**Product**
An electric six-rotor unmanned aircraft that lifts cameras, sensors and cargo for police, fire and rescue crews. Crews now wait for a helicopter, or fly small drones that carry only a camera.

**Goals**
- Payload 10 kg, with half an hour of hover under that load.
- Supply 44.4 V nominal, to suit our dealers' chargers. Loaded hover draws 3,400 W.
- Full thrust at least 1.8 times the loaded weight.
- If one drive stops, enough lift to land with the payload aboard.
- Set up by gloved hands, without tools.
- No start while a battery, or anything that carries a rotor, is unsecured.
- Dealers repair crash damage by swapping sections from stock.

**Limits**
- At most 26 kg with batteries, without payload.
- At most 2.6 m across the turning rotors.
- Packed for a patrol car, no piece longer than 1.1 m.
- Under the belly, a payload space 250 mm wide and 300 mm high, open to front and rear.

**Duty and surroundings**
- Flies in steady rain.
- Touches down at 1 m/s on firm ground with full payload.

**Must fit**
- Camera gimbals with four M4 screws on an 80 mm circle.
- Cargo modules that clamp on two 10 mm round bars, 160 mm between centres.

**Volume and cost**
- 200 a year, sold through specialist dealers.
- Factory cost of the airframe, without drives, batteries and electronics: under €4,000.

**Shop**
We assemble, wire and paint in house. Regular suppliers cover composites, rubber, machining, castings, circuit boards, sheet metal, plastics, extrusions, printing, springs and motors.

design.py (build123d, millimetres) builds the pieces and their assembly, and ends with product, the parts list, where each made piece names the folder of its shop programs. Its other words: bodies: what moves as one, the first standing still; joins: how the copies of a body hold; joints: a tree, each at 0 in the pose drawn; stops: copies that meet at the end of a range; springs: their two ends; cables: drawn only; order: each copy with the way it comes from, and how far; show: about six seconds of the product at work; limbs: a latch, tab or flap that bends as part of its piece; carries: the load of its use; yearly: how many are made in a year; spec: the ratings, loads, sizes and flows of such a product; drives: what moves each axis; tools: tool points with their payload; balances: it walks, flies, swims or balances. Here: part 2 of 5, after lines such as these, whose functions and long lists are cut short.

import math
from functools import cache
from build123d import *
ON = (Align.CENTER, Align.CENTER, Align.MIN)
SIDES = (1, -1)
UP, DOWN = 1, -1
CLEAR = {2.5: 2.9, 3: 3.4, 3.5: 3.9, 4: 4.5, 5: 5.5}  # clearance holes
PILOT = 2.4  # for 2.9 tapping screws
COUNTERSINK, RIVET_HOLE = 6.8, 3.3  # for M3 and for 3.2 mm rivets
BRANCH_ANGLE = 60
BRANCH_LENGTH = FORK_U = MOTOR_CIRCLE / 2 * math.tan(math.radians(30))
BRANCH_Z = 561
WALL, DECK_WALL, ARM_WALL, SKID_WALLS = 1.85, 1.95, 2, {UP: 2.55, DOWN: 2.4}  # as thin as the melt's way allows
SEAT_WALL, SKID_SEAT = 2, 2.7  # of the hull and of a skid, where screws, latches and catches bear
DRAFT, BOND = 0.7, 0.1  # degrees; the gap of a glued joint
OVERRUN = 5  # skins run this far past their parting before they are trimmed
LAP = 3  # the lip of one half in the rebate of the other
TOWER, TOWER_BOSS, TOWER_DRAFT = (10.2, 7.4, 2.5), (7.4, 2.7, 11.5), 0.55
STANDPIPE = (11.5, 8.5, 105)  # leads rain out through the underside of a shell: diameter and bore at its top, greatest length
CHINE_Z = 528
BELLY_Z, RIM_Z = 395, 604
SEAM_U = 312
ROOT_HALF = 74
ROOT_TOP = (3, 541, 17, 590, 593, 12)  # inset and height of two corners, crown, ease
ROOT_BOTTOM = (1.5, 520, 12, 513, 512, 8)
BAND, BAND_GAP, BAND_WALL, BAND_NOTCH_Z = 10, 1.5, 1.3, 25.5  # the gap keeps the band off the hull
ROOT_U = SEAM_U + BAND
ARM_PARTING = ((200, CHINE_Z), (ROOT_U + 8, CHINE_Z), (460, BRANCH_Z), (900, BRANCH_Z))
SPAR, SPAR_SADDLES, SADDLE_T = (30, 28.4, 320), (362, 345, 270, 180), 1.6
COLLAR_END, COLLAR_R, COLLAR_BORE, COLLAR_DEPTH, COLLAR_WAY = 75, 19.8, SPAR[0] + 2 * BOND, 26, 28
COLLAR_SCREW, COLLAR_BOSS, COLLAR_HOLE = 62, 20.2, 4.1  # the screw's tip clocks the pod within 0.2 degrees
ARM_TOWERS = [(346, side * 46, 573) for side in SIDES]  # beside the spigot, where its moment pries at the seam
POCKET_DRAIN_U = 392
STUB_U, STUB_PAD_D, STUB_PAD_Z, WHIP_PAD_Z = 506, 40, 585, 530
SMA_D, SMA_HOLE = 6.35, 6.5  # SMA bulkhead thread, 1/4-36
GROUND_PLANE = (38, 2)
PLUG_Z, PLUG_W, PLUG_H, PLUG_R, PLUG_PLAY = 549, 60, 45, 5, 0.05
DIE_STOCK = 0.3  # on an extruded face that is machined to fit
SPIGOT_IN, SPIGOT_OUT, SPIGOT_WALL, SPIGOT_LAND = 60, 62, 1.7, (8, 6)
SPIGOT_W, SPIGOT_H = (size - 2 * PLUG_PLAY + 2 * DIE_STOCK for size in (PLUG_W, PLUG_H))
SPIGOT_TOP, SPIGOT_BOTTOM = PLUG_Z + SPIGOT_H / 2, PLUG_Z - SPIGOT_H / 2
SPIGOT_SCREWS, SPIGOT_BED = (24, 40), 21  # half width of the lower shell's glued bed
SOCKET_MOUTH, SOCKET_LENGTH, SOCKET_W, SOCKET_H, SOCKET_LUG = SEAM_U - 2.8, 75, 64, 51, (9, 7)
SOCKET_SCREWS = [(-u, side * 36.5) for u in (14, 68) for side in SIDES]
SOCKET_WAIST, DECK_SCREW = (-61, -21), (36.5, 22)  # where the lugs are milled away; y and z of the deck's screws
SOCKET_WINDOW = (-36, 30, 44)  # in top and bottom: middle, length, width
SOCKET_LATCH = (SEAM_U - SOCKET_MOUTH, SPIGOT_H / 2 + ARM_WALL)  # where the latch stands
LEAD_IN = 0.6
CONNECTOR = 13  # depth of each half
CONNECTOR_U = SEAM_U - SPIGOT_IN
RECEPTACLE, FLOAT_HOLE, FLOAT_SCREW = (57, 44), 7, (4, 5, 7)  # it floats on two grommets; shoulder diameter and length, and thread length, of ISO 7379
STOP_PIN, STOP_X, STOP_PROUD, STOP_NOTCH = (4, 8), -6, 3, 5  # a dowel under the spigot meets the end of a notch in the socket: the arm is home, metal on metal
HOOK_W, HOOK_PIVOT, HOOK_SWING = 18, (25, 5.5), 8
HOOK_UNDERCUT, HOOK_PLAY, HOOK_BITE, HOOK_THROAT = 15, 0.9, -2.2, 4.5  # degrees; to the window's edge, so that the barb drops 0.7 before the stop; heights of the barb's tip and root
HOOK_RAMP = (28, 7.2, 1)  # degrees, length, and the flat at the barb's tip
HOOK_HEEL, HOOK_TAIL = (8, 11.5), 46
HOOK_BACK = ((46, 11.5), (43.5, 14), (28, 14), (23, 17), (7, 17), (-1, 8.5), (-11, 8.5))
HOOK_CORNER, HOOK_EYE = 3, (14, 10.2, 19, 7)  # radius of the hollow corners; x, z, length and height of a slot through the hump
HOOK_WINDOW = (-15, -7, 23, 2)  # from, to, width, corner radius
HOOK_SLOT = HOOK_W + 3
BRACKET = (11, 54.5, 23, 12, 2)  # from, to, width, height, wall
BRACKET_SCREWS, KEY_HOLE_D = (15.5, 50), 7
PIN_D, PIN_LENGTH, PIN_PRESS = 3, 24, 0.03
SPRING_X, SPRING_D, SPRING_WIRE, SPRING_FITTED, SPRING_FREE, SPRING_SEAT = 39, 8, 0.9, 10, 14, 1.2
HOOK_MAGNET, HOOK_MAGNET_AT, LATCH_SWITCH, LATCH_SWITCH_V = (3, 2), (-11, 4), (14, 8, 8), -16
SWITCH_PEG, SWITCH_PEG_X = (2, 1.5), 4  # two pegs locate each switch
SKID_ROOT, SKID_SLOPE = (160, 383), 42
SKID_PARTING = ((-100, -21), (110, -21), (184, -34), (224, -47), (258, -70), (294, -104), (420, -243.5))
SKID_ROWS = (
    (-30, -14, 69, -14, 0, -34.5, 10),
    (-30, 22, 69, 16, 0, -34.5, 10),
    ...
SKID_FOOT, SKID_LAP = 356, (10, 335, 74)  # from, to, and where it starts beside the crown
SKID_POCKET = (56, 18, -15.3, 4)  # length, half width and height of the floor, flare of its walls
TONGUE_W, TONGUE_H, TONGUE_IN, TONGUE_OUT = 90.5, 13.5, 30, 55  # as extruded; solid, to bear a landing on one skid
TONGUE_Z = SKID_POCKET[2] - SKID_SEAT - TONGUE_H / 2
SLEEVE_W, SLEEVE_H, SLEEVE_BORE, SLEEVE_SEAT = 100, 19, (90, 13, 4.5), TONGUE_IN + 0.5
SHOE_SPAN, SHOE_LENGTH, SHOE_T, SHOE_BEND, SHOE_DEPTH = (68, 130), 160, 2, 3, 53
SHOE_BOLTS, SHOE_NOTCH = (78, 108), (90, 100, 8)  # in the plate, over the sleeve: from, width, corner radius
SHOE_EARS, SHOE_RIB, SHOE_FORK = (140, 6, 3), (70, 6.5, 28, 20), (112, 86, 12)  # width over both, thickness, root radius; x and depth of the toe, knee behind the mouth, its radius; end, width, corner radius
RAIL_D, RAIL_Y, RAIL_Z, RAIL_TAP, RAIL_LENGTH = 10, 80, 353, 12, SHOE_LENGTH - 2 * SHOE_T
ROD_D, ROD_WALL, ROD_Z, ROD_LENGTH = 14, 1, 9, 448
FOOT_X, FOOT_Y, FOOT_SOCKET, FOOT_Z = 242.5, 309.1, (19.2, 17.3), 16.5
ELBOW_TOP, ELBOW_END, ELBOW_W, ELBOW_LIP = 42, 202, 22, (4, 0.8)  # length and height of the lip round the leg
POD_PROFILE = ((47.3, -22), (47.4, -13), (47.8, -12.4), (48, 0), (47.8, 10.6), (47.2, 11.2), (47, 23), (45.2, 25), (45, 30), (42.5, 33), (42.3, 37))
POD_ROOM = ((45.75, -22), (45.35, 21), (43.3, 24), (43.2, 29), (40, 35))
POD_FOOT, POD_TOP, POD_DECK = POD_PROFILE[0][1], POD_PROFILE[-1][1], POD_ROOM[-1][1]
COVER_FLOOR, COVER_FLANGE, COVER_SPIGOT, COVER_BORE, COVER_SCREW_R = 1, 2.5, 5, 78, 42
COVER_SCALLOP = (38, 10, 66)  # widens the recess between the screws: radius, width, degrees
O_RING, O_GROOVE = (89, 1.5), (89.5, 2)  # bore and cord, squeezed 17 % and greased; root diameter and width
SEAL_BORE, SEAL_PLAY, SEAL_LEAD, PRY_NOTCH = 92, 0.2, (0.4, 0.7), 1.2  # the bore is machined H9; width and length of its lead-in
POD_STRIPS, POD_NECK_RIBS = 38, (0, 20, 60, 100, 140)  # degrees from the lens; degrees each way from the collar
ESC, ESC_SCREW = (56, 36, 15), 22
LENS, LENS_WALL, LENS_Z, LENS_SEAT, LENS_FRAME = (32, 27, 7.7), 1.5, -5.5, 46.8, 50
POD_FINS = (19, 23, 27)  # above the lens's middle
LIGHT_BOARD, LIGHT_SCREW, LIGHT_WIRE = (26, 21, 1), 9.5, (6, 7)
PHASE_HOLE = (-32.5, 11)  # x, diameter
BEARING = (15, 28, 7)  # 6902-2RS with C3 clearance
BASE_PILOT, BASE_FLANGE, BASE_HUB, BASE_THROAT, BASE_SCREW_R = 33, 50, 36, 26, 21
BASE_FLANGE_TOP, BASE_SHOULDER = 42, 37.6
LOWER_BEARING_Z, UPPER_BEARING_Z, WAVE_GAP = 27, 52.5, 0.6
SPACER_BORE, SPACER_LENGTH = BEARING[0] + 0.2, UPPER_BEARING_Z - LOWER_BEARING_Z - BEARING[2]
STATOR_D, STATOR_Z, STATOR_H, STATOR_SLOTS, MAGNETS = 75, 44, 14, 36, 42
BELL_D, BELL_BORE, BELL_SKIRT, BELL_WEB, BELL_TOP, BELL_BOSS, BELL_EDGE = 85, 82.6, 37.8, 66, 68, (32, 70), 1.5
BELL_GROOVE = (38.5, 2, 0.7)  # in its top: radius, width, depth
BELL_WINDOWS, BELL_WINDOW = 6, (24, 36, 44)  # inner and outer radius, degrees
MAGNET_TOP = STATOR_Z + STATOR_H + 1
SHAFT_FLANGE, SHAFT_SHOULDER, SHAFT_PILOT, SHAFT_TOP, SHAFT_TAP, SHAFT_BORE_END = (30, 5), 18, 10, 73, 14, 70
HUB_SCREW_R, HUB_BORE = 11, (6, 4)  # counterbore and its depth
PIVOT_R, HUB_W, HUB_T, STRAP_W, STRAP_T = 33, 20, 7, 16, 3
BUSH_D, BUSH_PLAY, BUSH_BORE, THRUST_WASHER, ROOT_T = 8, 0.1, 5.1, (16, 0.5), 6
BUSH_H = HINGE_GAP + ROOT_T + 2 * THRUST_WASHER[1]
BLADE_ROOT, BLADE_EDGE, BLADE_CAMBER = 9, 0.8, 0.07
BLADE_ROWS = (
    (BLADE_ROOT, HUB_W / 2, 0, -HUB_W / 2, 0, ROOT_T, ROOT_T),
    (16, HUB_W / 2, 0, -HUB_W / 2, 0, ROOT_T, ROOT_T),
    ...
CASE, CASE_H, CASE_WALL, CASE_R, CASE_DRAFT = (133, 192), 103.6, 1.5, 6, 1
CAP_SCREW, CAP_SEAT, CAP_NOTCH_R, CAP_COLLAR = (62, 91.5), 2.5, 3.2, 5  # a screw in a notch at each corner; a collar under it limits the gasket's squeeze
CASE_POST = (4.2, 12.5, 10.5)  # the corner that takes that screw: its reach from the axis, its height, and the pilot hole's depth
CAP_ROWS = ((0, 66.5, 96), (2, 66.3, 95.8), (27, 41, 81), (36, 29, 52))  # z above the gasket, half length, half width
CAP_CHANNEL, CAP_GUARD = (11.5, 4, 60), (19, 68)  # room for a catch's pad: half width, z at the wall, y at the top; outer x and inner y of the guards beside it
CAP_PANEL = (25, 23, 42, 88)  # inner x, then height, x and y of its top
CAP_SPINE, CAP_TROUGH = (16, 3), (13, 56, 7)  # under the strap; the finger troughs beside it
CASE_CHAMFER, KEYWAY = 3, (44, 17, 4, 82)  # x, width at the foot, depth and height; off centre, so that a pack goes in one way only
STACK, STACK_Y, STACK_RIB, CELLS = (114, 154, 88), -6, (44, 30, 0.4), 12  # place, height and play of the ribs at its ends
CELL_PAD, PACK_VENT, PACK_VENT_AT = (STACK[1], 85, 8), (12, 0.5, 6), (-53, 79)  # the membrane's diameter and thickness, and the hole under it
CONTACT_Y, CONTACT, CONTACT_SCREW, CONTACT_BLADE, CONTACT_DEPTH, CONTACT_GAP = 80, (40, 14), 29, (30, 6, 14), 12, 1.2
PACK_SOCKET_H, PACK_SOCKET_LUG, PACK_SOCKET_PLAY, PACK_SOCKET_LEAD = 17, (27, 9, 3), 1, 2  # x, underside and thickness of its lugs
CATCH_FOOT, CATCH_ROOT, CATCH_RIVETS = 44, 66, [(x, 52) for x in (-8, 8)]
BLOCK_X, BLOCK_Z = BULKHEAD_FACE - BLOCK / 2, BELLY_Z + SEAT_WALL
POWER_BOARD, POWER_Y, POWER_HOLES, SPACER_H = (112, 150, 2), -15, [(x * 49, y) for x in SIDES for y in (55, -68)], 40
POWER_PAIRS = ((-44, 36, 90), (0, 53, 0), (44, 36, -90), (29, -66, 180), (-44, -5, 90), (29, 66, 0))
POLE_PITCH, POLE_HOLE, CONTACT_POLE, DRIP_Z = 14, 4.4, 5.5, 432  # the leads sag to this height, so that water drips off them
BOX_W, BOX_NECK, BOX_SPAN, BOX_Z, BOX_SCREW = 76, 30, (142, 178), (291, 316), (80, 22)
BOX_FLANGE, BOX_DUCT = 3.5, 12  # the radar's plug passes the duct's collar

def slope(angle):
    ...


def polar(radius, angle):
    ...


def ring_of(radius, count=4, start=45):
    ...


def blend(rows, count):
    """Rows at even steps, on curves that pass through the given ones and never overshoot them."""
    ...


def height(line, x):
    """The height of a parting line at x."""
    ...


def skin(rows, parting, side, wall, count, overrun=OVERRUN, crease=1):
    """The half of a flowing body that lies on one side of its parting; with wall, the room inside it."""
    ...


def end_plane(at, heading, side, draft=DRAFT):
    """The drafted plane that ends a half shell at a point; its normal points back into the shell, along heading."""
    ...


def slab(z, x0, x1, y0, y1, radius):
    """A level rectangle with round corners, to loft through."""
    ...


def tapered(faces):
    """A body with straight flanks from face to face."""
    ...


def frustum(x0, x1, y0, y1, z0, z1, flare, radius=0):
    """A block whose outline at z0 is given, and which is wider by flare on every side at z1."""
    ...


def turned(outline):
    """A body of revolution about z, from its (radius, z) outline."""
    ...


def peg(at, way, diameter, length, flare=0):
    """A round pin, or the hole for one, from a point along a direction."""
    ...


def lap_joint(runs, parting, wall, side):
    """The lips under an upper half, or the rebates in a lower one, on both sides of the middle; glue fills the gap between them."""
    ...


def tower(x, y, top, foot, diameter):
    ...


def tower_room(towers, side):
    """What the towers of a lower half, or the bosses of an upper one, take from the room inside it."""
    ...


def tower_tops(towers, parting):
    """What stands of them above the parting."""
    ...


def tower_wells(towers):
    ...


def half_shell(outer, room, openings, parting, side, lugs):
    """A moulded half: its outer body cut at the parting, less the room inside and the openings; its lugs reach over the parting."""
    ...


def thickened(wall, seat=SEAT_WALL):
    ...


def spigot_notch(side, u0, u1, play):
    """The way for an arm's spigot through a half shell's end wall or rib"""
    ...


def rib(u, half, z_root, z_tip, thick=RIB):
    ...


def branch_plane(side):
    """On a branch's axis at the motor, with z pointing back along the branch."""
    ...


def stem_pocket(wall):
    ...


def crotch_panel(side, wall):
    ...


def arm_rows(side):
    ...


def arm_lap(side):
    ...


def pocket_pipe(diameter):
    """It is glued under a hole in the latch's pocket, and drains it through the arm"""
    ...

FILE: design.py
def arm_lugs(side):
    return arm_lap(UP) if side == UP else [*tower_tops(ARM_TOWERS, ARM_PARTING), tower(POCKET_DRAIN_U, 0, SPIGOT_TOP - BOND, height(ARM_PARTING, POCKET_DRAIN_U) - 3, STANDPIPE[0])]


def spar_seat(start, length):
    """Round the left branch's spar, from a distance from the motor inward."""
    branch = branch_plane(1)
    return peg(branch.offset(start).origin, branch.z_dir, SPAR[0] + 2 * BOND, length)


def spar_saddles(side):
    """The ribs that a half's spars are bonded on"""
    with BuildPart() as saddles:
        with Locations(Pos(FORK_U, 0, 0) * Rot(0, 0, BRANCH_ANGLE)):
            add([rib(BRANCH_LENGTH - x, 45, BRANCH_Z + side * 28, BRANCH_Z + side * (LAP + 1), SADDLE_T) for x in SPAR_SADDLES])
        add(spar_seat(COLLAR_END, SPAR[2]), mode=Mode.SUBTRACT)
    return [*saddles.solids(), *(saddle.mirror(Plane.XZ) for saddle in saddles.solids())]


@cache
def arm_form(side, wall):
    """The upper or lower half of a Y-arm as a solid; with wall, the room inside it."""
    branch = branch_plane(1)
    with BuildPart() as spar_way:
        add(spar_seat(COLLAR_END - 5, 10))
        split(bisect_by=Plane(origin=(0, 0, BRANCH_Z - side * OVERRUN / 2), z_dir=(0, 0, side)))
    with BuildPart() as body:
        add(skin(arm_rows(side), ARM_PARTING, side, wall, 30))
        split(bisect_by=end_plane((ROOT_U + wall, 0, CHINE_Z), 0, side))
        split(bisect_by=end_plane(branch.offset(COLLAR_END + wall).origin, BRANCH_ANGLE + 180, side))
        split(bisect_by=Plane.XZ, keep=Keep.BOTTOM)
        if wall:
            add(spar_way.part, clean=False)
        add(body.part.mirror(Plane.XZ), clean=False)
        add(crotch_panel(side, wall), clean=False)
        if side == UP:
            add(peg((STUB_U, 0, STUB_PAD_Z - wall), (0, 0, -1), STUB_PAD_D - 2 * wall, 14, 5), clean=False)
            add(stem_pocket(wall), mode=Mode.SUBTRACT, clean=False)
            if not wall:
                add(frustum(ROOT_U - 3, ROOT_U + 9, -BRACKET[2] / 2 - 1, BRACKET[2] / 2 + 1, SPIGOT_TOP + ARM_WALL, RIM_Z, 0.5), mode=Mode.SUBTRACT, clean=False)
        else:
            add(peg((STUB_U, 0, WHIP_PAD_Z + wall), (0, 0, 1), 18 - 2 * wall, 12, 5), clean=False)
            first, last = (SEAM_U + u for u in SPIGOT_SCREWS)
            add(frustum(first - 8 - wall, last + 12 + wall, -SPIGOT_BED - wall, SPIGOT_BED + wall, SPIGOT_BOTTOM - ARM_WALL + wall, 505, 1, 4 + wall), mode=Mode.SUBTRACT, clean=False)
        if wall:
            # A rib cradles the spigot's end
            rib_u = SEAM_U + SPIGOT_OUT - 4
            add(rib(rib_u, ROOT_HALF, *((RIM_Z - 9, CHINE_Z - 1) if side == UP else (510, CHINE_Z + 20))), mode=Mode.SUBTRACT, clean=False)
            if side == UP:
                add(frustum(ROOT_U - 3, ROOT_U + 9, -BRACKET[2] / 2 - 1 - wall, BRACKET[2] / 2 + 1 + wall, SPIGOT_TOP, RIM_Z, 0.5), mode=Mode.SUBTRACT, clean=False)
            else:
                add(arm_lap(DOWN), clean=False)
            add(spigot_notch(side, ROOT_U - 5, rib_u + 4, 0), clean=False)
            add([*tower_room(ARM_TOWERS, side), *spar_saddles(side), *([pocket_pipe(STANDPIPE[0] + 0.4)] if side == DOWN else [])], mode=Mode.SUBTRACT, clean=False)
    return body.part


def arm_wells():
    return [*tower_wells(ARM_TOWERS), pocket_pipe(STANDPIPE[1])]


@cache
def arm_openings(side):
    """Holes for the screws into the spigot, for the pocket's drain and for the screws in the towers."""
    screws, z = (BRACKET_SCREWS, SPIGOT_TOP) if side == UP else (SPIGOT_SCREWS, SPIGOT_BOTTOM)
    drain = peg((POCKET_DRAIN_U, 0, SPIGOT_TOP - 1), (0, 0, 1), STANDPIPE[1] - 1, 4.5)
    return [*(peg((SEAM_U + u, 0, z - side), (0, 0, side), CLEAR[3], 4.5) for u in screws), *([drain] if side == UP else arm_wells())]


def antenna_seat(side):
    return Vector(STUB_U, 0, STUB_PAD_Z if side == UP else WHIP_PAD_Z)


def arm_half(side):
    jack_hole = peg(antenna_seat(side) + Vector(0, 0, side), (0, 0, -side), SMA_HOLE, 5)
    return half_shell(arm_form(side, 0), arm_form(side, ARM_WALL), [*arm_openings(side), jack_hole], ARM_PARTING, side, arm_lugs(side))


def make_arm_top():
    return arm_half(UP)


def make_arm_bottom():
    return arm_half(DOWN)


# ---------------------------------------------------------------- Skid arch

def skid_rows(side):
    rows = []
    for *edges, outer, inner, bevel in SKID_ROWS:
        face, inward = (outer, 2.5) if side == UP else (inner, bevel)
        rows.append((*edges, 0.4, face - side * 5, inward + 1, face - side * 0.2, face, 4, 0))
    return rows


def skid_lap(side):
    (start, end, crown), rows = SKID_LAP, blend(skid_rows(DOWN), 36)
    return lap_joint([[row for row in rows if start < row[k] < end and row[k + 1] > crown] for k in (0, 2)], SKID_PARTING, SKID_WALLS[DOWN], side)


def skid_lugs(side):
    return skid_lap(UP) if side == UP else []


@cache
def skid_form(side, wall):
    """The outer or inner half of a skid arch as a solid; with wall, the room inside it."""
    length, half, floor, flare = SKID_POCKET
    foot = Vector(SKID_FOOT, 0, height(SKID_PARTING, SKID_FOOT))
    with BuildPart() as body:
        add(skin(skid_rows(side), SKID_PARTING, side, wall, 36))
        split(bisect_by=end_plane((wall, 0, SKID_PARTING[0][1]), 0, side))
        split(bisect_by=end_plane(foot, 180, side, DRAFT if side == UP else 90 - SKID_SLOPE).offset(wall))
        split(bisect_by=Plane.XZ, keep=Keep.BOTTOM)
        add(body.part.mirror(Plane.XZ), clean=False)
        if side == UP:
            add(frustum(-20, length + wall, -half - wall, half + wall, floor - thickened(wall, SKID_SEAT), 4, flare, 5 + wall), mode=Mode.SUBTRACT, clean=False)
        if wall:
            # The tongue passes the end wall and lies on two lands in the inner half
            seat = TONGUE_Z + side * TONGUE_H / 2
            if side == DOWN:
                for k in SIDES:
                    add(frustum(1, TONGUE_OUT - 6, k * 30 - 8, k * 30 + 8, seat, seat - 4, 0.3), mode=Mode.SUBTRACT, clean=False)
            add(frustum(-5, 4, -TONGUE_W / 2 - BOND, TONGUE_W / 2 + BOND, seat, seat - side * 14, 0.2), clean=False)
            if side == DOWN:
                add(skid_lap(DOWN), clean=False)
    return body.part


@cache
def skid_openings(side):
    return [peg((x, 0, SKID_POCKET[2] + 1), (0, 0, -1), CLEAR[3], 5) for x in BRACKET_SCREWS] if side == UP else []


def make_skid_outer_half():
    return half_shell(skid_form(UP, 0), skid_form(UP, SKID_WALLS[UP]), skid_openings(UP), SKID_PARTING, UP, skid_lugs(UP))


def make_skid_inner_half():
    return half_shell(skid_form(DOWN, 0), skid_form(DOWN, SKID_WALLS[DOWN]), skid_openings(DOWN), SKID_PARTING, DOWN, skid_lugs(DOWN))


# ---------------------------------------------------------------- Arm plug and latch

def make_spigot():
    """From the seam along x; the lands take the screws of latch and shell"""
    with BuildPart() as spigot:
        with BuildSketch(Plane.YZ):
            add(spigot_section())
        extrude(amount=SPIGOT_OUT)
        with BuildSketch(Plane.YZ):
            add(spigot_section(DIE_STOCK))
        extrude(amount=-SPIGOT_IN)
        chamfer(spigot.faces().sort_by(Axis.X)[0].outer_wire().edges(), LEAD_IN)
        add([peg(at, way, 3, SPIGOT_LAND[1] + 1) for at, way in spigot_taps()], mode=Mode.SUBTRACT)
        add(peg((STOP_X, 0, -SPIGOT_H / 2), (0, 0, 1), STOP_PIN[0] - PIN_PRESS, SPIGOT_LAND[1] + 1), mode=Mode.SUBTRACT)
        with Locations(*[Plane(origin=(CONNECTOR / 2 - SPIGOT_IN, 0, side * (SPIGOT_H / 2 - DIE_STOCK)), z_dir=(0, 0, side)) for side in SIDES]):
            CounterSinkHole(CLEAR[3] / 2, COUNTERSINK / 2, SPIGOT_LAND[1] + 1, 90)
    return spigot.part


def spigot_section(milled=0):
    land_w, land_t = SPIGOT_LAND
    with BuildSketch() as bore:
        RectangleRounded(SPIGOT_W - 2 * SPIGOT_WALL, SPIGOT_H - 2 * SPIGOT_WALL, PLUG_R + DIE_STOCK - SPIGOT_WALL)
        with Locations(*[(0, side * SPIGOT_H / 2) for side in SIDES]):
            Rectangle(land_w, 2 * land_t, mode=Mode.SUBTRACT)
        fillet([v for v in bore.vertices() if abs(v.X) < land_w], 1)
    with BuildSketch() as section:
        RectangleRounded(SPIGOT_W - 2 * milled, SPIGOT_H - 2 * milled, PLUG_R + DIE_STOCK - milled)
        add(bore.sketch, mode=Mode.SUBTRACT)
    return section.sketch


def spigot_taps():
    return [((u, 0, side * SPIGOT_H / 2), (0, 0, -side)) for side, row in ((UP, BRACKET_SCREWS), (DOWN, SPIGOT_SCREWS)) for u in row]


def socket_outline():
    lug_w, lug_h = SOCKET_LUG
    with BuildSketch() as outline:
        Rectangle(SOCKET_W, SOCKET_H)
        with GridLocations(0, SOCKET_H - lug_h, 1, 2):
            Rectangle(SOCKET_W + 2 * lug_w, lug_h)
        fillet(outline.vertices(), 1)
    return outline.sketch


def hook_window(seam, floor):
    """The window that a hook drops into, for a seam at x and a latch's floor at z. It leans like the barb, so that a pull draws the hook in."""
    start, end, width, radius = HOOK_WINDOW
    return frustum(start - end, 0, -width / 2, width / 2, 3, -6, 0, radius).moved(Pos(seam + end, 0, floor) * Rot(0, -HOOK_UNDERCUT, 0))


def mouth_bevel(top):
    """Breaks the edge of a mouth that the hook's ramp rides up."""
    return tapered([slab(top - LEAD_IN + rise, -rise, 2, -60, 60, 0) for rise in (-1, 2)])


def socket_waist():
    """What is milled away between the screws, seen from above: the lugs, and a window."""
    with BuildSketch() as waist:
        with Locations(*[(sum(SOCKET_WAIST) / 2, side * (SOCKET_W / 2 + 15)) for side in SIDES]):
            RectangleRounded(SOCKET_WAIST[1] - SOCKET_WAIST[0], 30, 6.5)
        with Locations((SOCKET_WINDOW[0], 0)):
            RectangleRounded(*SOCKET_WINDOW[1:], 8)
    return waist.sketch


def stop_notch():
    """In the socket's floor, seen from above; the stop pin meets its end."""
    end = SEAM_U + STOP_X - STOP_PIN[0] / 2 - SOCKET_MOUTH
    with BuildSketch() as notch:
        with Locations((end + 2 * STOP_NOTCH, 0)):
            SlotOverall(4 * STOP_NOTCH, STOP_NOTCH)
    return notch.sketch


def latch_switch_pegs():
    return [(SOCKET_LATCH[0] + HOOK_MAGNET_AT[0] + side * SWITCH_PEG_X, LATCH_SWITCH_V, SOCKET_H / 2) for side in SIDES]


def deck_taps():
    y, z = DECK_SCREW
    return [((0, side * y, z), (-1, 0, 0), 3, 7) for side in SIDES]


def make_arm_socket():
    """From its mouth back along x"""
    with BuildPart() as socket:
        with BuildSketch(Plane.YZ):
            add(socket_outline())
            RectangleRounded(PLUG_W, PLUG_H, PLUG_R, mode=Mode.SUBTRACT)
        extrude(amount=-SOCKET_LENGTH)
        chamfer(socket.faces().sort_by(Axis.X)[-1].inner_wires()[0].edges(), LEAD_IN)
        extrude(socket_waist(), SOCKET_H, both=True, mode=Mode.SUBTRACT)
        extrude(stop_notch(), -SOCKET_H, mode=Mode.SUBTRACT)
        add([peg(at, (0, 0, -1), SWITCH_PEG[0] + 0.1, 4) for at in latch_switch_pegs()], mode=Mode.SUBTRACT)
        add([hook_window(*SOCKET_LATCH), mouth_bevel(SOCKET_H / 2), *(peg(*tap) for tap in deck_taps())], mode=Mode.SUBTRACT)
        add([peg((x, y, side * SOCKET_H / 2), (0, 0, -side), 4, SOCKET_LUG[1] + 1) for x, y in SOCKET_SCREWS for side in SIDES], mode=Mode.SUBTRACT)
        with Locations(*[Plane(origin=(CONNECTOR_U - CONNECTOR / 2 - SOCKET_MOUTH, side * SOCKET_W / 2, 0), z_dir=(0, side, 0)) for side in SIDES]):
            Hole(FLOAT_HOLE / 2, 4)
    return socket.part


def band_outline(wall):
    """The arm's root section about the spigot's axis."""
    corners = [(ROOT_HALF - ROOT_BOTTOM[2] + 2, ROOT_BOTTOM[3] - 0.5), (ROOT_HALF + 0.5, ROOT_BOTTOM[1] + 1), (ROOT_HALF - 1.5, ROOT_TOP[1] - 3), (ROOT_HALF - ROOT_TOP[2] + 0.5, ROOT_TOP[3])]
    half = [(v, z - PLUG_Z) for v, z in corners]
    with BuildSketch() as outline:
        Polygon(*half, (0, ROOT_TOP[4] - PLUG_Z), *((-v, z) for v, z in half[::-1]), align=None)
        fillet(outline.vertices(), 10)
        if wall:
            offset(amount=-wall)
    return outline.sketch


def band_form(wall):
    """The root band as a solid; with wall, the room inside it."""
    with BuildPart() as body:
        with BuildSketch():
            add(band_outline(wall))
            RectangleRounded(SPIGOT_W + 2 * (PLUG_PLAY + wall), SPIGOT_H + 2 * (PLUG_PLAY + wall), PLUG_R + wall, mode=Mode.SUBTRACT)
            with Locations((0, 0 if wall else BAND_NOTCH_Z)):  # the bridge under the hook is solid
                RectangleRounded(HOOK_SLOT + 3 + 2 * wall, 60, 2 + wall, align=ON[1:], mode=Mode.SUBTRACT)
        extrude(amount=BAND - BAND_GAP - wall, taper=DRAFT)
    return body.part


def make_root_band():
    """The bright band at an arm's seam; z runs outward along the arm. It is a tray that covers the deck's screws"""
    with BuildPart() as band:
        add(band_form(0))
        add(band_form(BAND_WALL), mode=Mode.SUBTRACT)
    return band.part


def make_latch_bracket():
    start, end, width, high, wall = BRACKET
    with BuildPart() as bracket:
        with BuildSketch(Plane.YZ.offset(start)):
            Rectangle(width, high, align=ON[1:])
            with Locations((0, wall)):
                Rectangle(width - 2 * wall, high, align=ON[1:], mode=Mode.SUBTRACT)
        extrude(amount=end - start)
        with Locations(*[(x, 0, wall) for x in BRACKET_SCREWS]):
            Hole(CLEAR[3] / 2, wall)
        with Locations((SPRING_X, 0, wall)):
            Hole(SPRING_D / 2 + 0.25, wall - SPRING_SEAT)
        add(peg((HOOK_PIVOT[0], -width / 2, HOOK_PIVOT[1]), (0, 1, 0), PIN_D - PIN_PRESS, width), mode=Mode.SUBTRACT)
    return bracket.part


def hook_profile():
    """From the side. The underside of the tail comes to lie on the bracket when the barb is clear."""
    angle, run, flat = HOOK_RAMP
    barb = lambda z: (HOOK_WINDOW[1] - HOOK_PLAY - z * slope(HOOK_UNDERCUT), z)
    toe, seat = barb(HOOK_BITE)[0] - flat, BRACKET[4]
    under = [(toe - run, HOOK_BITE + run * slope(angle)), (toe, HOOK_BITE), barb(HOOK_BITE), barb(HOOK_THROAT), (HOOK_HEEL[0], HOOK_THROAT), (HOOK_HEEL[1], seat),
             (HOOK_PIVOT[0], seat), (HOOK_TAIL, seat + (HOOK_TAIL - HOOK_PIVOT[0]) * slope(HOOK_SWING))]
    with BuildSketch() as side:
        Polygon(*under, *HOOK_BACK, (toe - run, HOOK_THROAT), align=None)
        fillet([side.vertices().sort_by_distance(at)[0] for at in (*under[3:5], HOOK_BACK[2], HOOK_BACK[5])], HOOK_CORNER)
        with Locations(HOOK_EYE[:2]):
            SlotOverall(*HOOK_EYE[2:], mode=Mode.SUBTRACT)
    return side.sketch


def make_latch_hook():
    """A rocker: the barb's ramp lifts it on the way in, a thumb on the tail lifts it out of its window."""
    with BuildPart() as hook:
        with BuildSketch(Plane.XZ):
            add(hook_profile())
        extrude(amount=HOOK_W / 2, both=True)
        add(peg((HOOK_PIVOT[0], -HOOK_W / 2, HOOK_PIVOT[1]), (0, 1, 0), PIN_D + 0.1, HOOK_W), mode=Mode.SUBTRACT)
        add(peg((BRACKET_SCREWS[0], 0, 0), (0, 0, 1), KEY_HOLE_D, 20), mode=Mode.SUBTRACT)
        add(peg((SPRING_X, 0, SPRING_SEAT), (0, 0, 1), SPRING_D + 1, SPRING_FITTED), mode=Mode.SUBTRACT)
        add(peg((HOOK_MAGNET_AT[0], -HOOK_W / 2, HOOK_MAGNET_AT[1]), (0, 1, 0), HOOK_MAGNET[0] + 0.1, HOOK_MAGNET[1]), mode=Mode.SUBTRACT)
    return hook.part


def ring(outer, inner, high):
    with BuildPart() as body:
        Cylinder(outer / 2, high, align=ON)
        Cylinder(inner / 2, high, align=ON, mode=Mode.SUBTRACT)
    return body.part


def make_latch_spring():
    return ring(SPRING_D, SPRING_D - 2 * SPRING_WIRE, SPRING_FITTED)


def make_ground_plane():
    diameter, thick = GROUND_PLANE
    return ring(diameter, SMA_HOLE, thick)


# ---------------------------------------------------------------- Skid fittings

def tongue_section(milled=0):
    with BuildSketch() as section:
        RectangleRounded(TONGUE_W - 2 * milled, TONGUE_H - 2 * milled, SLEEVE_BORE[2] + DIE_STOCK - milled)
    return section.sketch


def make_skid_tongue():
    """From the seam along x; its milled end enters the sleeve"""
    with BuildPart() as tongue:
        with BuildSketch(Plane.YZ):
            add(tongue_section())
        extrude(amount=TONGUE_OUT)
        with BuildSketch(Plane.YZ):
            add(tongue_section(DIE_STOCK))
        extrude(amount=-TONGUE_IN)
        chamfer(tongue.faces().sort_by(Axis.X)[0].outer_wire().edges(), LEAD_IN)
        with Locations(*[(x, 0, TONGUE_H / 2) for x in BRACKET_SCREWS]):
            Hole(1.5, TONGUE_H)
    return tongue.part


def sleeve_mouth():
    """x runs down the slope of the skid's crown, and z out of its face."""
    return Plane(Pos(SKID_ROOT[0], 0, SKID_ROOT[1]) * Rot(0, SKID_SLOPE, 0) * Pos(0, 0, TONGUE_Z))


def sleeve_bore():
    with BuildSketch() as bore:
        RectangleRounded(*SLEEVE_BORE)
    return bore.sketch


def sleeve_profile():
    """As extruded: x outward from the centre line, y up."""
    (toe, deep, back, radius), top = SHOE_RIB, BELLY_Z - SHOE_T
    knee, lower, upper = ((at.X, at.Z) for at in (sleeve_mouth().from_local_coords((x, 0, side * SLEEVE_H / 2)) for x, side in ((-back, DOWN), (0, DOWN), (0, UP))))
    with BuildSketch() as profile:
        Polygon((toe, top), (toe, top - deep), knee, lower, upper, (upper[0] - (top - upper[1]) / slope(SKID_SLOPE), top), align=None)
        fillet(profile.vertices().sort_by_distance(knee)[0], radius)
    return profile.sketch


def sleeve_fork():
    """The gap between the ribs, seen from above."""
    end, width, radius = SHOE_FORK
    with BuildSketch() as fork:
        with Locations((end, 0)):
            RectangleRounded(end - SHOE_RIB[0] + radius, width, radius, align=(Align.MAX, Align.CENTER))
    return fork.sketch


def sleeve_window():
    return hook_window(0, SKID_POCKET[2] - TONGUE_Z).moved(sleeve_mouth().location)


def skid_switch_pegs():
    return [sleeve_mouth().from_local_coords((HOOK_MAGNET_AT[0] + side * SWITCH_PEG_X, LATCH_SWITCH_V, SLEEVE_H / 2)) for side in SIDES]


def make_shoe_sleeve():
    """Sleeve, ribs and ears in one piece, with no weld. At 33 kg its root carries 36 MPa a g: about 260 MPa in a touchdown at 1 m/s"""
    (width, thick, root), top = SHOE_EARS, BELLY_Z - SHOE_T
    with BuildPart() as sleeve:
        with BuildSketch(Plane.XZ):
            add(sleeve_profile())
        extrude(amount=width / 2, both=True)
        with BuildSketch(Plane.YZ):
            with Locations(*[(side * (SLEEVE_W + width) / 2, top - thick - width / 2) for side in SIDES]):
                RectangleRounded(width, width, root)
        extrude(amount=SKID_ROOT[0], mode=Mode.SUBTRACT)
        extrude(sleeve_fork(), top, mode=Mode.SUBTRACT)
        with BuildSketch(sleeve_mouth() * Plane.YZ.location):
            add(sleeve_bore())
        extrude(amount=-SLEEVE_SEAT, mode=Mode.SUBTRACT)
        chamfer(sleeve.faces().sort_by(Axis((0, 0, 0), sleeve_mouth().x_dir))[-1].edges(), LEAD_IN)
        add([sleeve_window(), *(peg((x, y, top), (0, 0, -1), d, thick) for x, y, d in shoe_bolts())], mode=Mode.SUBTRACT)
        add([peg(at, -sleeve_mouth().z_dir, SWITCH_PEG[0] + 0.1, 2) for at in skid_switch_pegs()], mode=Mode.SUBTRACT)
    return sleeve.part


def shoe_cheek():
    """A cheek of the shoe plate from the end of its bend; y runs down from the belly."""
    inner, outer = SHOE_SPAN
    top = SHOE_T + SHOE_BEND
    with BuildSketch() as cheek:
        Polygon((inner, top), (outer, top), (outer, SHOE_DEPTH), (inner, SHOE_DEPTH), align=None)
        fillet(cheek.vertices().group_by(Axis.Y)[-1].sort_by(Axis.X)[0], RAIL_Y - inner - 1)
        fillet(cheek.vertices().sort_by_distance((outer, SHOE_DEPTH, 0))[0], 24)
        with Locations((RAIL_Y, BELLY_Z - RAIL_Z)):
            Circle(CLEAR[5] / 2, mode=Mode.SUBTRACT)
    return cheek.sketch


def shoe_bolts():
    return [(x, side * BLOCK_X, CLEAR[5]) for x in SHOE_BOLTS for side in SIDES]


def shoe_holes():
    """For the bolts, and for the belly box's duct and screws."""
    return [*shoe_bolts(), (BOX_SCREW[0], 0, BOX_DUCT), *((BOX_SCREW[0], side * BOX_SCREW[1], PILOT) for side in SIDES)]


def shoe_notch():
    start, width, radius = SHOE_NOTCH
    with BuildSketch() as notch:
        with Locations((start, 0)):
            RectangleRounded(SHOE_SPAN[1] - start + radius, width, radius, align=(Align.MIN, Align.CENTER))
    return notch.sketch


def make_shoe_plate():
    """x runs outward from the centre line, z down from the belly. It is clamped between limiters and sleeve, and its cheeks carry a payload rail."""
    inner, outer = SHOE_SPAN
    radius = SHOE_T + SHOE_BEND
    with BuildPart() as shoe:
        with BuildSketch(Plane.YZ.offset(inner)):
            RectangleRounded(SHOE_LENGTH, 4 * radius, radius, align=ON[1:])
            with Locations((0, SHOE_T)):
                RectangleRounded(SHOE_LENGTH - 2 * SHOE_T, 4 * radius, SHOE_BEND, align=ON[1:], mode=Mode.SUBTRACT)
            Rectangle(SHOE_LENGTH, radius, align=ON[1:], mode=Mode.INTERSECT)
        extrude(amount=outer - inner)
        with BuildSketch(Plane.XZ.offset(SHOE_LENGTH / 2 - SHOE_T), Plane.XZ.offset(-SHOE_LENGTH / 2)):
            add(shoe_cheek())
        extrude(amount=SHOE_T)
        add([peg((x, y, 0), (0, 0, 1), d, SHOE_T) for x, y, d in shoe_holes()], mode=Mode.SUBTRACT)
        extrude(shoe_notch(), SHOE_T, mode=Mode.SUBTRACT)
    return shoe.part

def make_payload_rail():
    """Cargo and sensor modules clamp on two of these"""
    with BuildPart() as rail:
        Cylinder(RAIL_D / 2, RAIL_LENGTH)
        chamfer(rail.edges().filter_by(GeomType.CIRCLE), 0.5)
        add([peg((0, 0, side * RAIL_LENGTH / 2), (0, 0, -side), 5, RAIL_TAP) for side in SIDES], mode=Mode.SUBTRACT)
    return rail.part


def make_elbow():
    """Joins a foot of the arch, on its z axis, to the rod, which leaves toward -x."""
    (socket_x, socket_y), (long, lip) = FOOT_SOCKET, ELBOW_LIP
    half, end = socket_x / 2 + 2.2, ELBOW_END - FOOT_X
    with BuildPart() as elbow:
        with BuildSketch(Plane.XZ) as side:
            Polygon((end, 0), (half, 0), (half, ELBOW_TOP), (-half, ELBOW_TOP), (-half, 2 * ROD_Z), (end, 2 * ROD_Z), align=None)
            fillet(side.vertices().sort_by_distance((half, 0, 0))[0], 19)
            fillet(side.vertices().sort_by_distance((-half, 2 * ROD_Z, 0))[0], 5)
        extrude(amount=ELBOW_W / 2, both=True)
        along = lambda edge: abs(edge.center().Y) > ELBOW_W / 2 - 0.1 and edge.center().Z < ELBOW_TOP - 0.1 and edge.center().X > end + 0.1
        fillet(elbow.edges().filter_by(along), 4.5)
        add(frustum(-half - lip, half + lip, -ELBOW_W / 2 - lip, ELBOW_W / 2 + lip, ELBOW_TOP - long, ELBOW_TOP, 0, 4.5 + lip))
        add(frustum(-socket_x / 2, socket_x / 2, -socket_y / 2, socket_y / 2, FOOT_Z, ELBOW_TOP, 0, 2), mode=Mode.SUBTRACT)
        add(peg((end, 0, ROD_Z), (1, 0, 0), ROD_D + 0.3, ROD_LENGTH / 2 - ELBOW_END), mode=Mode.SUBTRACT)
        chamfer(elbow.faces().sort_by(Axis.X)[0].inner_wires()[0].edges(), 0.5)
        chamfer(elbow.faces().sort_by(Axis.Z)[-1].inner_wires()[0].edges(), 0.5)
    return elbow.part


def make_skid_rod():
    with BuildPart() as rod:
        Cylinder(ROD_D / 2, ROD_LENGTH)
        Hole(ROD_D / 2 - ROD_WALL)
    return rod.part


# ---------------------------------------------------------------- Pod and motor

def pod_collar_bore():
    """The seat for a spar, and the cable way behind it"""
    with BuildPart() as bore:
        add(peg((COLLAR_END - COLLAR_DEPTH, 0, 0), (1, 0, 0), COLLAR_BORE, COLLAR_DEPTH + 1, (COLLAR_DEPTH + 1) * slope(0.5)))
        add(peg((40, 0, 0), (1, 0, 0), COLLAR_WAY, 10, 0.1))
    return bore.part


def pod_light_seat():
    """The recess for light board and lens, and the hole for its leads."""
    width, high, _ = LENS
    wire_z, wire_d = LIGHT_WIRE
    with BuildPart() as seat:
        add(frustum(-width / 2 - 0.1, width / 2 + 0.1, -high / 2 - 0.1, high / 2 + 0.1, 0, 8, 0.12, 3.1).moved(lens_plane().location))
        add(peg(lens_plane().from_local_coords((0, wire_z, -5)), (-1, 0, 0), wire_d, 6, 0.1))
    return seat.part


def lens_plane():
    return Plane(origin=(-LENS_SEAT, 0, LENS_Z), x_dir=(0, -1, 0), z_dir=(-1, 0, 0))


@cache
def pod_outside():
    width, high, _ = LENS
    rise = LENS_FRAME - 40
    with BuildPart() as pod:
        add(turned([(0, POD_FOOT), *POD_PROFILE, (0, POD_TOP)]))
        for x, radius in ((40, COLLAR_R + 3), (52, COLLAR_R), (COLLAR_END, COLLAR_R - 0.3)):
            with BuildSketch(Plane.YZ.offset(x)):
                RegularPolygon(radius, 10)
        loft(ruled=True)
        add(peg((COLLAR_SCREW, 0, COLLAR_BOSS), (0, 0, -1), 9, 3, 0.3))
        add(frustum(-width / 2 - 2, width / 2 + 2, -high / 2 - 2, high / 2 + 2, rise, 0, 0.3, 4).moved(lens_plane().offset(40 - LENS_SEAT).location))
        for z in POD_FINS:
            add(frustum(-13, 13, z - 1, z + 1, rise + 0.5, 3, 0.3, 0.9).moved(lens_plane().offset(40 - LENS_SEAT).location))
        strip = tapered([slab(z, 44, x, -y, y, 0) for z, x, y in ((POD_FOOT + 1, 48, 1.5), (0, 48.6, 2), (22, 47.7, 1.5))])
        neck_rib = tapered([slab(z, 41, x, -y, y, 0) for z, x, y in ((22, 46.8, 1.5), (29, 46.3, 1.3), (35, 43, 1.1))])
        add([*(strip.rotate(Axis.Z, 180 + side * POD_STRIPS) for side in SIDES), *(neck_rib.rotate(Axis.Z, angle) for angle in {side * a for a in POD_NECK_RIBS for side in SIDES})])
    return pod.part


@cache
def pod_room():
    """The room for the speed controller, with four bosses for the cover, two ribs for the light's screws and the holes of the motor seat"""
    with BuildPart() as room:
        add(turned([(0, POD_FOOT - 1), (POD_ROOM[0][0] + 0.01, POD_FOOT - 1), *POD_ROOM[1:], (0, POD_DECK)]))
        for angle in (45, 135, 225, 315):
            boss = frustum(COVER_SCREW_R - 2.8, 52, -2.8, 2.8, POD_FOOT + COVER_SPIGOT + 0.3, POD_TOP, 0.7, 2.7)
            add(boss.rotate(Axis.Z, angle), mode=Mode.SUBTRACT)
        add([frustum(-52, 3.2 - LENS_SEAT, y - 2.5, y + 2.5, LENS_Z - 4, POD_TOP, 0.6) for y in (-LIGHT_SCREW, LIGHT_SCREW)], mode=Mode.SUBTRACT)
        add([peg((x, y, POD_TOP + 1), (0, 0, -1), d, 5, 0.05) for x, y, d in ((PHASE_HOLE[0], 0, PHASE_HOLE[1]), *((x, y, CLEAR[4]) for x, y in ring_of(BASE_SCREW_R)))])
    return room.part


def pod_taps():
    """Entry point, direction, thread and depth of the tapped holes."""
    cover = [((x, y, POD_FOOT + COVER_SPIGOT + 0.3), (0, 0, 1), 3, 8) for x, y in ring_of(COVER_SCREW_R)]
    light = [((-LENS_SEAT, side * LIGHT_SCREW, LENS_Z), (1, 0, 0), 2.5, 5) for side in SIDES]
    return [*cover, *light, ((COLLAR_SCREW, 0, COLLAR_BOSS), (0, 0, -1), 4, 6)]


def make_pod():
    bore, (wide, long), deep = SEAL_BORE / 2, SEAL_LEAD, COVER_SPIGOT + 0.3
    with BuildPart() as pod:
        add(pod_outside())
        add([pod_room(), pod_collar_bore(), pod_light_seat()], mode=Mode.SUBTRACT)
        add([peg(at, way, d, depth) for at, way, d, depth in pod_taps()], mode=Mode.SUBTRACT)
        add(peg((0, 0, POD_TOP), (0, 0, -1), BASE_PILOT, 4), mode=Mode.SUBTRACT)
        add(turned([(0, 0), (bore + wide, 0), (bore, long), (bore, deep), (0, deep)]).moved(Pos(0, 0, POD_FOOT)), mode=Mode.SUBTRACT)
    return pod.part


def cover_outline():
    """z from the pod's foot; the spigot has an O-ring's groove."""
    rim, spigot, root = POD_PROFILE[0][0], (SEAL_BORE - SEAL_PLAY) / 2, O_GROOVE[0] / 2
    low, high = (COVER_SPIGOT - O_GROOVE[1]) / 2, (COVER_SPIGOT + O_GROOVE[1]) / 2
    floor = COVER_FLOOR - COVER_FLANGE
    return [(0, -COVER_FLANGE), (rim - 0.6, -COVER_FLANGE), (rim, 0.6 - COVER_FLANGE), (rim, 0), (spigot, 0), (spigot, low), (root, low), (root, high), (spigot, high),
            (spigot, COVER_SPIGOT - 0.5), (spigot - 0.5, COVER_SPIGOT), (COVER_BORE / 2, COVER_SPIGOT), (COVER_BORE / 2, floor), (0, floor)]


def cover_holes():
    return [*ring_of(COVER_SCREW_R), *((0, side * ESC_SCREW) for side in SIDES)]


def cover_scallop():
    radius, width, angle = COVER_SCALLOP
    with BuildSketch() as scallop:
        with BuildLine() as middle:
            CenterArc((0, 0), radius, -angle / 2, angle)
        SlotArc(middle.edge(), width)
    return scallop.sketch


def make_pod_cover():
    """Closes the pod and cools the speed controller; a blade in two notches pries it off"""
    with BuildPart() as cover:
        add(turned(cover_outline()))
        with BuildSketch(Plane.XY.offset(COVER_SPIGOT)):
            with PolarLocations(0, 4):
                add(cover_scallop())
        extrude(amount=COVER_FLOOR - COVER_FLANGE - COVER_SPIGOT, mode=Mode.SUBTRACT)
        with Locations(*cover_holes()):
            Hole(CLEAR[3] / 2)
        with PolarLocations(SEAL_BORE / 2, 2):
            Box(5, 30, PRY_NOTCH, align=(Align.MIN, Align.CENTER, Align.MAX), mode=Mode.SUBTRACT)
    return cover.part


def base_outline():
    """Outside from the foot up, then the two bearing seats from the top down: the upper one H7 to slide, the lower one M7 to grip."""
    seat, throat, top = BEARING[1] / 2, BASE_THROAT / 2, UPPER_BEARING_Z + BEARING[2]
    pilot, flange, hub = BASE_PILOT / 2 - 0.03, BASE_FLANGE / 2, BASE_HUB / 2 - 0.02
    foot, upper, lower = LOWER_BEARING_Z, UPPER_BEARING_Z - WAVE_GAP, LOWER_BEARING_Z + BEARING[2]
    outside = [(pilot - 0.5, foot), (pilot, foot + 0.5), (pilot, POD_TOP), (flange, POD_TOP), (flange, BASE_FLANGE_TOP),
               (BASE_SHOULDER / 2, BASE_FLANGE_TOP), (BASE_SHOULDER / 2, STATOR_Z), (hub, STATOR_Z), (hub, top - 0.5), (hub - 0.5, top)]
    return outside + [(seat + 0.4, top), (seat, top - 0.4), (seat, upper), (throat, upper), (throat, lower), (seat - 0.005, lower), (seat - 0.005, foot + 0.4), (seat + 0.4, foot)]


def make_motor_base():
    """Carries the stator and both bearings"""
    with BuildPart() as base:
        add(turned(base_outline()))
        with Locations((0, 0, BASE_FLANGE_TOP)), PolarLocations(BASE_SCREW_R, 4, 45):
            Hole(2, BASE_FLANGE_TOP - POD_TOP)
    return base.part


def shaft_outline():
    radius, foot, shoulder_z = (BEARING[0] + 0.006) / 2, LOWER_BEARING_Z + 0.2, UPPER_BEARING_Z + BEARING[2]
    flange, under, pilot = SHAFT_FLANGE[0] / 2, BELL_WEB - SHAFT_FLANGE[1], SHAFT_PILOT / 2 - 0.02
    return [(radius - 0.5, foot), (radius, foot + 0.5), (radius, shoulder_z), (SHAFT_SHOULDER / 2, shoulder_z), (SHAFT_SHOULDER / 2, under), (flange, under),
            (flange, BELL_WEB), (pilot, BELL_WEB), (pilot, SHAFT_TOP - 0.5), (pilot - 0.5, SHAFT_TOP)]


def make_motor_shaft():
    """Its k5 journal grips both bearings, its flange takes the hub screws, its foot the screw that holds the lift. The bore is blind, against rain"""
    outline = shaft_outline()
    foot = outline[0][1]
    with BuildPart() as shaft:
        add(turned([*outline, (0, SHAFT_TOP), (0, SHAFT_BORE_END + 0.9), (2.5, SHAFT_BORE_END), (2.5, foot + SHAFT_TAP), (3, foot + SHAFT_TAP), (3, foot)]))
        with Locations((0, 0, BELL_WEB)), PolarLocations(HUB_SCREW_R, 4, 45):
            Hole(1.5, SHAFT_FLANGE[1])
    return shaft.part


def make_bearing_spacer():
    return ring(SHAFT_SHOULDER, SPACER_BORE, SPACER_LENGTH)


def bell_outline():
    """Outside from the skirt up, then inside from the web down."""
    outer, bore, boss = BELL_D / 2, BELL_BORE / 2, BELL_BOSS[0] / 2
    outside = [(outer, BELL_SKIRT), (outer, BELL_TOP - BELL_EDGE), (outer - BELL_EDGE, BELL_TOP), (boss, BELL_TOP), (boss, BELL_BOSS[1]), (SHAFT_PILOT / 2, BELL_BOSS[1])]
    return outside + [(SHAFT_PILOT / 2, BELL_WEB), (bore - 0.8, BELL_WEB), (bore - 0.8, MAGNET_TOP), (bore, MAGNET_TOP), (bore, BELL_SKIRT + 0.4), (bore + 0.4, BELL_SKIRT)]


def bell_window():
    inner, outer, angle = BELL_WINDOW
    with BuildSketch() as window:
        Polygon((0, 0), polar(2 * outer, -angle / 2), polar(2 * outer, angle / 2), align=None)
        Circle(outer, mode=Mode.INTERSECT)
        Circle(inner, mode=Mode.SUBTRACT)
        fillet(window.vertices(), 3.5)
    return window.sketch


def make_motor_bell():
    radius, wide, deep = BELL_GROOVE
    with BuildPart() as bell:
        add(turned(bell_outline()))
        with BuildSketch(Plane.XY.offset(BELL_WEB)):
            with PolarLocations(0, BELL_WINDOWS):
                add(bell_window())
        extrude(amount=BELL_TOP - BELL_WEB, mode=Mode.SUBTRACT)
        add(ring(2 * radius + wide, 2 * radius - wide, deep).moved(Pos(0, 0, BELL_TOP - deep)), mode=Mode.SUBTRACT)
        with Locations((0, 0, BELL_BOSS[1])), PolarLocations(HUB_SCREW_R, 4, 45):
            Hole(CLEAR[3] / 2, BELL_BOSS[1] - BELL_WEB)
    return bell.part


def hub_outline():
    with BuildSketch() as outline:
        SlotCenterToCenter(2 * PIVOT_R, HUB_W)
        Circle(BELL_BOSS[0] / 2)
        fillet([v for v in outline.vertices() if abs(abs(v.Y) - HUB_W / 2) < 0.1 and abs(v.X) < PIVOT_R - 1], 8)
    return outline.sketch


def make_hub_bar():
    with BuildPart() as bar:
        with BuildSketch():
            add(hub_outline())
            Circle(SHAFT_PILOT / 2, mode=Mode.SUBTRACT)
            with GridLocations(2 * PIVOT_R, 0, 2, 1):
                Circle(2.5, mode=Mode.SUBTRACT)
        extrude(amount=HUB_T)
        with Locations((0, 0, HUB_T)), PolarLocations(HUB_SCREW_R, 4, 45):
            CounterBoreHole(CLEAR[3] / 2, HUB_BORE[0] / 2, HUB_BORE[1])
    return bar.part


def make_hub_strap():
    with BuildPart() as strap:
        with BuildSketch():
            SlotCenterToCenter(2 * PIVOT_R, STRAP_W)
            with GridLocations(2 * PIVOT_R, 0, 2, 1):
                Circle(2.6, mode=Mode.SUBTRACT)
        extrude(amount=STRAP_T)
    return strap.part


def make_pivot_bush():
    """Sets the gap between hub bar and strap"""
    return ring(BUSH_D - BUSH_PLAY, BUSH_BORE, BUSH_H)


def blade_stations():
    """Closer together at the root, where the section changes fastest."""
    rows = blend(BLADE_ROWS, 47)
    return rows[:8] + rows[8::2]


def blade_line(row, share):
    """A point on a section's mean line, a share of the chord behind the leading edge."""
    x, lead_y, lead_z, trail_y, trail_z, *_ = row
    camber = BLADE_CAMBER * max(lead_y - trail_y - HUB_W, 0) * 4 * share * (1 - share)
    return Vector(x, lead_y + (trail_y - lead_y) * share, lead_z + (trail_z - lead_z) * share + camber)


def blade_section(row):
    """Thickest at a quarter of the chord: the mass lies well forward, and flutter sets in a third above full speed."""
    shares = (0, 0.04, 0.12, 0.25, 0.4, 0.6, 0.8, 1)
    fullness = (0, 0.55, 0.9, 1, 0.88, 0.55, 0.22, 0)
    top, bottom = ([blade_line(row, s) + Vector(0, 0, side * (row[6] + (row[5] - row[6]) * f) / 2) for s, f in zip(shares, fullness)] for side in SIDES)
    faces = [Edge.make_spline(points, parameters=[math.sqrt(s) for s in shares]) for points in (top, bottom)]
    return Face(Wire([faces[0], Edge.make_line(top[-1], bottom[-1]), faces[1], Edge.make_line(bottom[0], top[0])]))


@cache
def blade_body():
    """A blade that turns anticlockwise, seen from above, without its eye."""
    with BuildPart() as blade:
        loft([blade_section(row) for row in blade_stations()], clean=False)
        with BuildSketch() as root:
            with Locations((-HUB_W / 2, 0)):
                Rectangle(HUB_W / 2 + BLADE_ROOT, HUB_W, align=(Align.MIN, Align.CENTER))
            fillet(root.vertices().group_by(Axis.X)[0], HUB_W / 2 - 2)
        extrude(amount=ROOT_T / 2, both=True, clean=False)
    return blade.part


def blade_eye():
    """Reamed through the solid root, so that no weld line crosses it."""
    return peg((0, 0, -ROOT_T), (0, 0, 1), BUSH_D + 0.1, 2 * ROOT_T)


@cache
def make_anticlockwise_blade():
    with BuildPart() as blade:
        add(blade_body())
        add(blade_eye(), mode=Mode.SUBTRACT, clean=False)
    return blade.part


def make_clockwise_blade():
    with BuildPart() as blade:
        add(make_anticlockwise_blade())
        mirror(about=Plane.XZ, mode=Mode.REPLACE)
    return blade.part


def lens_form(wall):
    width, high, deep = LENS
    rows = ((-wall, 0, 0), (deep - 3 - wall / 3, 0.2, 0.2), (deep - 0.8 - wall, 3, 1.2), (deep - wall, 7, 3))
    return tapered([slab(z, wall + dx - width / 2, width / 2 - dx - wall, wall + dy - high / 2, high / 2 - dy - wall, 3 - wall) for z, dx, dy in rows])


def make_lens():
    with BuildPart() as lens:
        add(lens_form(0))
        add(lens_form(LENS_WALL), mode=Mode.SUBTRACT)
    return lens.part


def board(size, radius, holes, diameter):
    with BuildPart() as bare:
        with BuildSketch():
            RectangleRounded(*size[:2], radius)
            with Locations(*holes):
                Circle(diameter / 2, mode=Mode.SUBTRACT)
        extrude(amount=size[2])
    return bare.part


def make_light_board():
    return board(LIGHT_BOARD, 2, [(side * LIGHT_SCREW, 0) for side in SIDES], 2.7)


def power_pads(pole):
    """Where the plus (1) or minus (-1) leads pass the board."""
    return [Vector(x, y) + Vector(polar(pole * POLE_PITCH / 2, angle)) for x, y, angle in POWER_PAIRS]


def make_power_board():
    with BuildPart() as bare:
        add(board(POWER_BOARD, 4, POWER_HOLES, 3.2))
        with Locations(*power_pads(1), *power_pads(-1)):
            Hole(POLE_HOLE / 2)
    return bare.part


# ---------------------------------------------------------------- Battery

def case_half(z):
    """Half length and half width of the case at a height."""
    return [size / 2 - (CASE_H - z) * slope(CASE_DRAFT) for size in CASE]


def keyway_half(z):
    return KEYWAY[1] / 2 - z * slope(0.5)


def keyway(side, wall):
    """A groove up an end wall, with a flared mouth."""
    x, _, deep, high = KEYWAY
    rows = ((-1, 2.5), (2 * CASE_CHAMFER, 0), (high + wall, 0))
    return tapered([slab(z, x - keyway_half(z) - flare - wall, x + keyway_half(z) + flare + wall,
                         *sorted((side * (case_half(z)[1] - deep - 0.6 * flare - wall), side * (CASE[1] / 2 + 5))), 0.5 + wall) for z, flare in rows])


def stack_ribs():
    """They stand at the cells' ends only, and keep them from the rivets"""
    place, high, play = STACK_RIB
    ribs = []
    for angle, start in ((90, STACK[1] / 2 + STACK_Y), (270, STACK[1] / 2 - STACK_Y)):
        rows = ((0, start + play, 0.25), (high - 4, start + play + 0.3, 0.03), (high, start + play + 2.5, 0))
        ribs += [tapered([slab(z, x, start + 30, side * place - 0.45 - grow, side * place + 0.45 + grow, 0) for z, x, grow in rows]).rotate(Axis.Z, angle) for side in SIDES]
    return ribs


def corner_blocks(reach, z0, z1, flare, radius):
    """At each corner of a pack, from so far inside its screw outward."""
    x, y = (at - reach for at in CAP_SCREW)
    return [frustum(*sorted((i * x, i * (x + 20))), *sorted((j * y, j * (y + 20))), z0, z1, flare, radius) for i in SIDES for j in SIDES]


def cap_screws():
    return [(i * CAP_SCREW[0], j * CAP_SCREW[1]) for i in SIDES for j in SIDES]


@cache
def case_form(wall):
    """The case as a solid; with wall, the room inside it, where two bosses take the socket's screws. A flute cores out each corner under its post."""
    (lug_x, lug_z, _), (reach, post, pilot) = PACK_SOCKET_LUG, CASE_POST
    flute_top = CASE_H + 2 if wall else CASE_H - post
    outlines = []
    for z, chamfered in ((wall, CASE_CHAMFER - 0.6 * wall), (CASE_CHAMFER + 0.4 * wall, 0), (CASE_H + wall, 0)):
        x, y = (half - wall - chamfered for half in case_half(z))
        outlines.append(slab(z, -x, x, -y, y, CASE_R - wall - chamfered))
    with BuildPart() as body:
        loft(outlines, ruled=True)
        add([keyway(side, wall) for side in SIDES], mode=Mode.SUBTRACT)
        add(corner_blocks(reach - CASE_WALL + wall, flute_top, -1, flute_top * slope(TOWER_DRAFT), 1.5 + wall), mode=Mode.SUBTRACT)
        if wall:
            add([*stack_ribs(), *(peg((side * lug_x, CONTACT_Y, lug_z), (0, 0, -1), 6, lug_z, 0.1) for side in SIDES)], mode=Mode.SUBTRACT)
            add([peg((side * lug_x, CONTACT_Y, wall), (0, 0, 1), PILOT, lug_z, 0.08) for side in SIDES])
            add([peg((x, y, CASE_H - pilot), (0, 0, 1), PILOT - 0.1, pilot + wall, 0.11) for x, y in cap_screws()])
    return body.part


def case_openings():
    """A window that locates the socket, and the vent's hole"""
    x, y = (size / 2 + 0.1 for size in CONTACT)
    return [frustum(-x, x, CONTACT_Y - y, CONTACT_Y + y, CASE_WALL + 1, -1, 0.05, 1), peg((*PACK_VENT_AT, -1), (0, 0, 1), PACK_VENT[2], CASE_WALL + 2)]


def catch_plane(side):
    """The end wall of the case where a catch is riveted on: y up the wall, z out of it."""
    return Plane(origin=(0, side * case_half(0)[1], 0), x_dir=(-side, 0, 0), z_dir=(0, side, -slope(CASE_DRAFT)))


def rivet_planes():
    return [catch_plane(side).shift_origin(catch_plane(side).from_local_coords((x, y, 0))) for side in SIDES for x, y in CATCH_RIVETS]


def make_battery_case():
    with BuildPart() as case:
        add(case_form(0))
        add([case_form(CASE_WALL), *case_openings()], mode=Mode.SUBTRACT)
        with Locations(*rivet_planes()):
            Hole(RIVET_HOLE / 2, 3)
    return case.part


def cap_form(wall):
    """Without ribs and guards."""
    rows = [(z - wall * share, x - wall * 1.1, y - wall * 1.1) for (z, x, y), share in zip(CAP_ROWS, (1, 0.4, 0.7, 1))]
    return tapered([slab(z, -x, x, -y, y, CASE_R - wall) for z, x, y in rows])


def cap_guards(wall):
    """At each end a guard and a raised panel stand on either side of the catch."""
    _, (z1, x1, y1), (z2, _, y2), _ = CAP_ROWS
    inner, (outer, back), (panel_x, panel_z, top_x, top_y) = CAP_CHANNEL[0], CAP_GUARD, CAP_PANEL
    guard = ((z1 + 1, outer + 0.8, y1 - 0.9), (z1 + 14 - wall / 4, outer + 0.5, y1 - 1.3), (z2 + 3 - wall / 2, outer + 0.2, y2 + 5), (z2 + 6.5 - wall, outer, y2 - 4))
    panel = ((z1 + 0.5, x1 - 7, y1 - 0.5), (panel_z - wall, top_x, top_y))
    blocks = [[(z, inner - 2, x - wall, back - 0.2 * (z2 + 7 - z) + wall, y - 1.2 * wall) for z, x, y in guard],
              [(z, panel_x + wall - 0.03 * (panel_z - z), x - 1.2 * wall, z / 10 + back, y - 1.1 * wall) for z, x, y in panel]]
    return [tapered([slab(z, *sorted((i * x0, i * x1)), *sorted((j * y0, j * y1)), 0) for z, x0, x1, y0, y1 in rows]) for rows in blocks for i in SIDES for j in SIDES]


def cap_hollows(wall):
    """A channel at each end gives the catch's pad its travel; a trough on each side of the spine lets fingers under the strap."""
    (half, low, back), (wide, long, deep), (top, _, _), edge = CAP_CHANNEL, CAP_TROUGH, CAP_ROWS[-1], CAP_ROWS[1][2] - 1.2
    rows = ((low - 1.4 * wall, half, edge), (top + 2 - 1.4 * wall, half + 0.6, back - 2))
    channels = [tapered([slab(z, -x - wall, x + wall, *sorted((side * y, side * (edge + 9))), 0) for z, x, y in rows]) for side in SIDES]
    middle = CAP_SPINE[0] / 2 + 1.5 + wide / 2
    return channels + [frustum(side * middle - wide / 2 - wall, side * middle + wide / 2 + wall, -long / 2 - wall, long / 2 + wall, top - deep - wall, top + CAP_SPINE[1] + 1, 1.3, 4 + wall) for side in SIDES]


def cap_spine(wall):
    (wide, high), (top, _, half) = CAP_SPINE, CAP_ROWS[-1]
    return tapered([slab(z - wall, wall - x, x - wall, -y, y, 0) for z, x, y in ((top - 3, wide / 2 + 0.1, half + 10 - 2 * wall), (top + high, wide / 2 - 0.2, half - wall))])
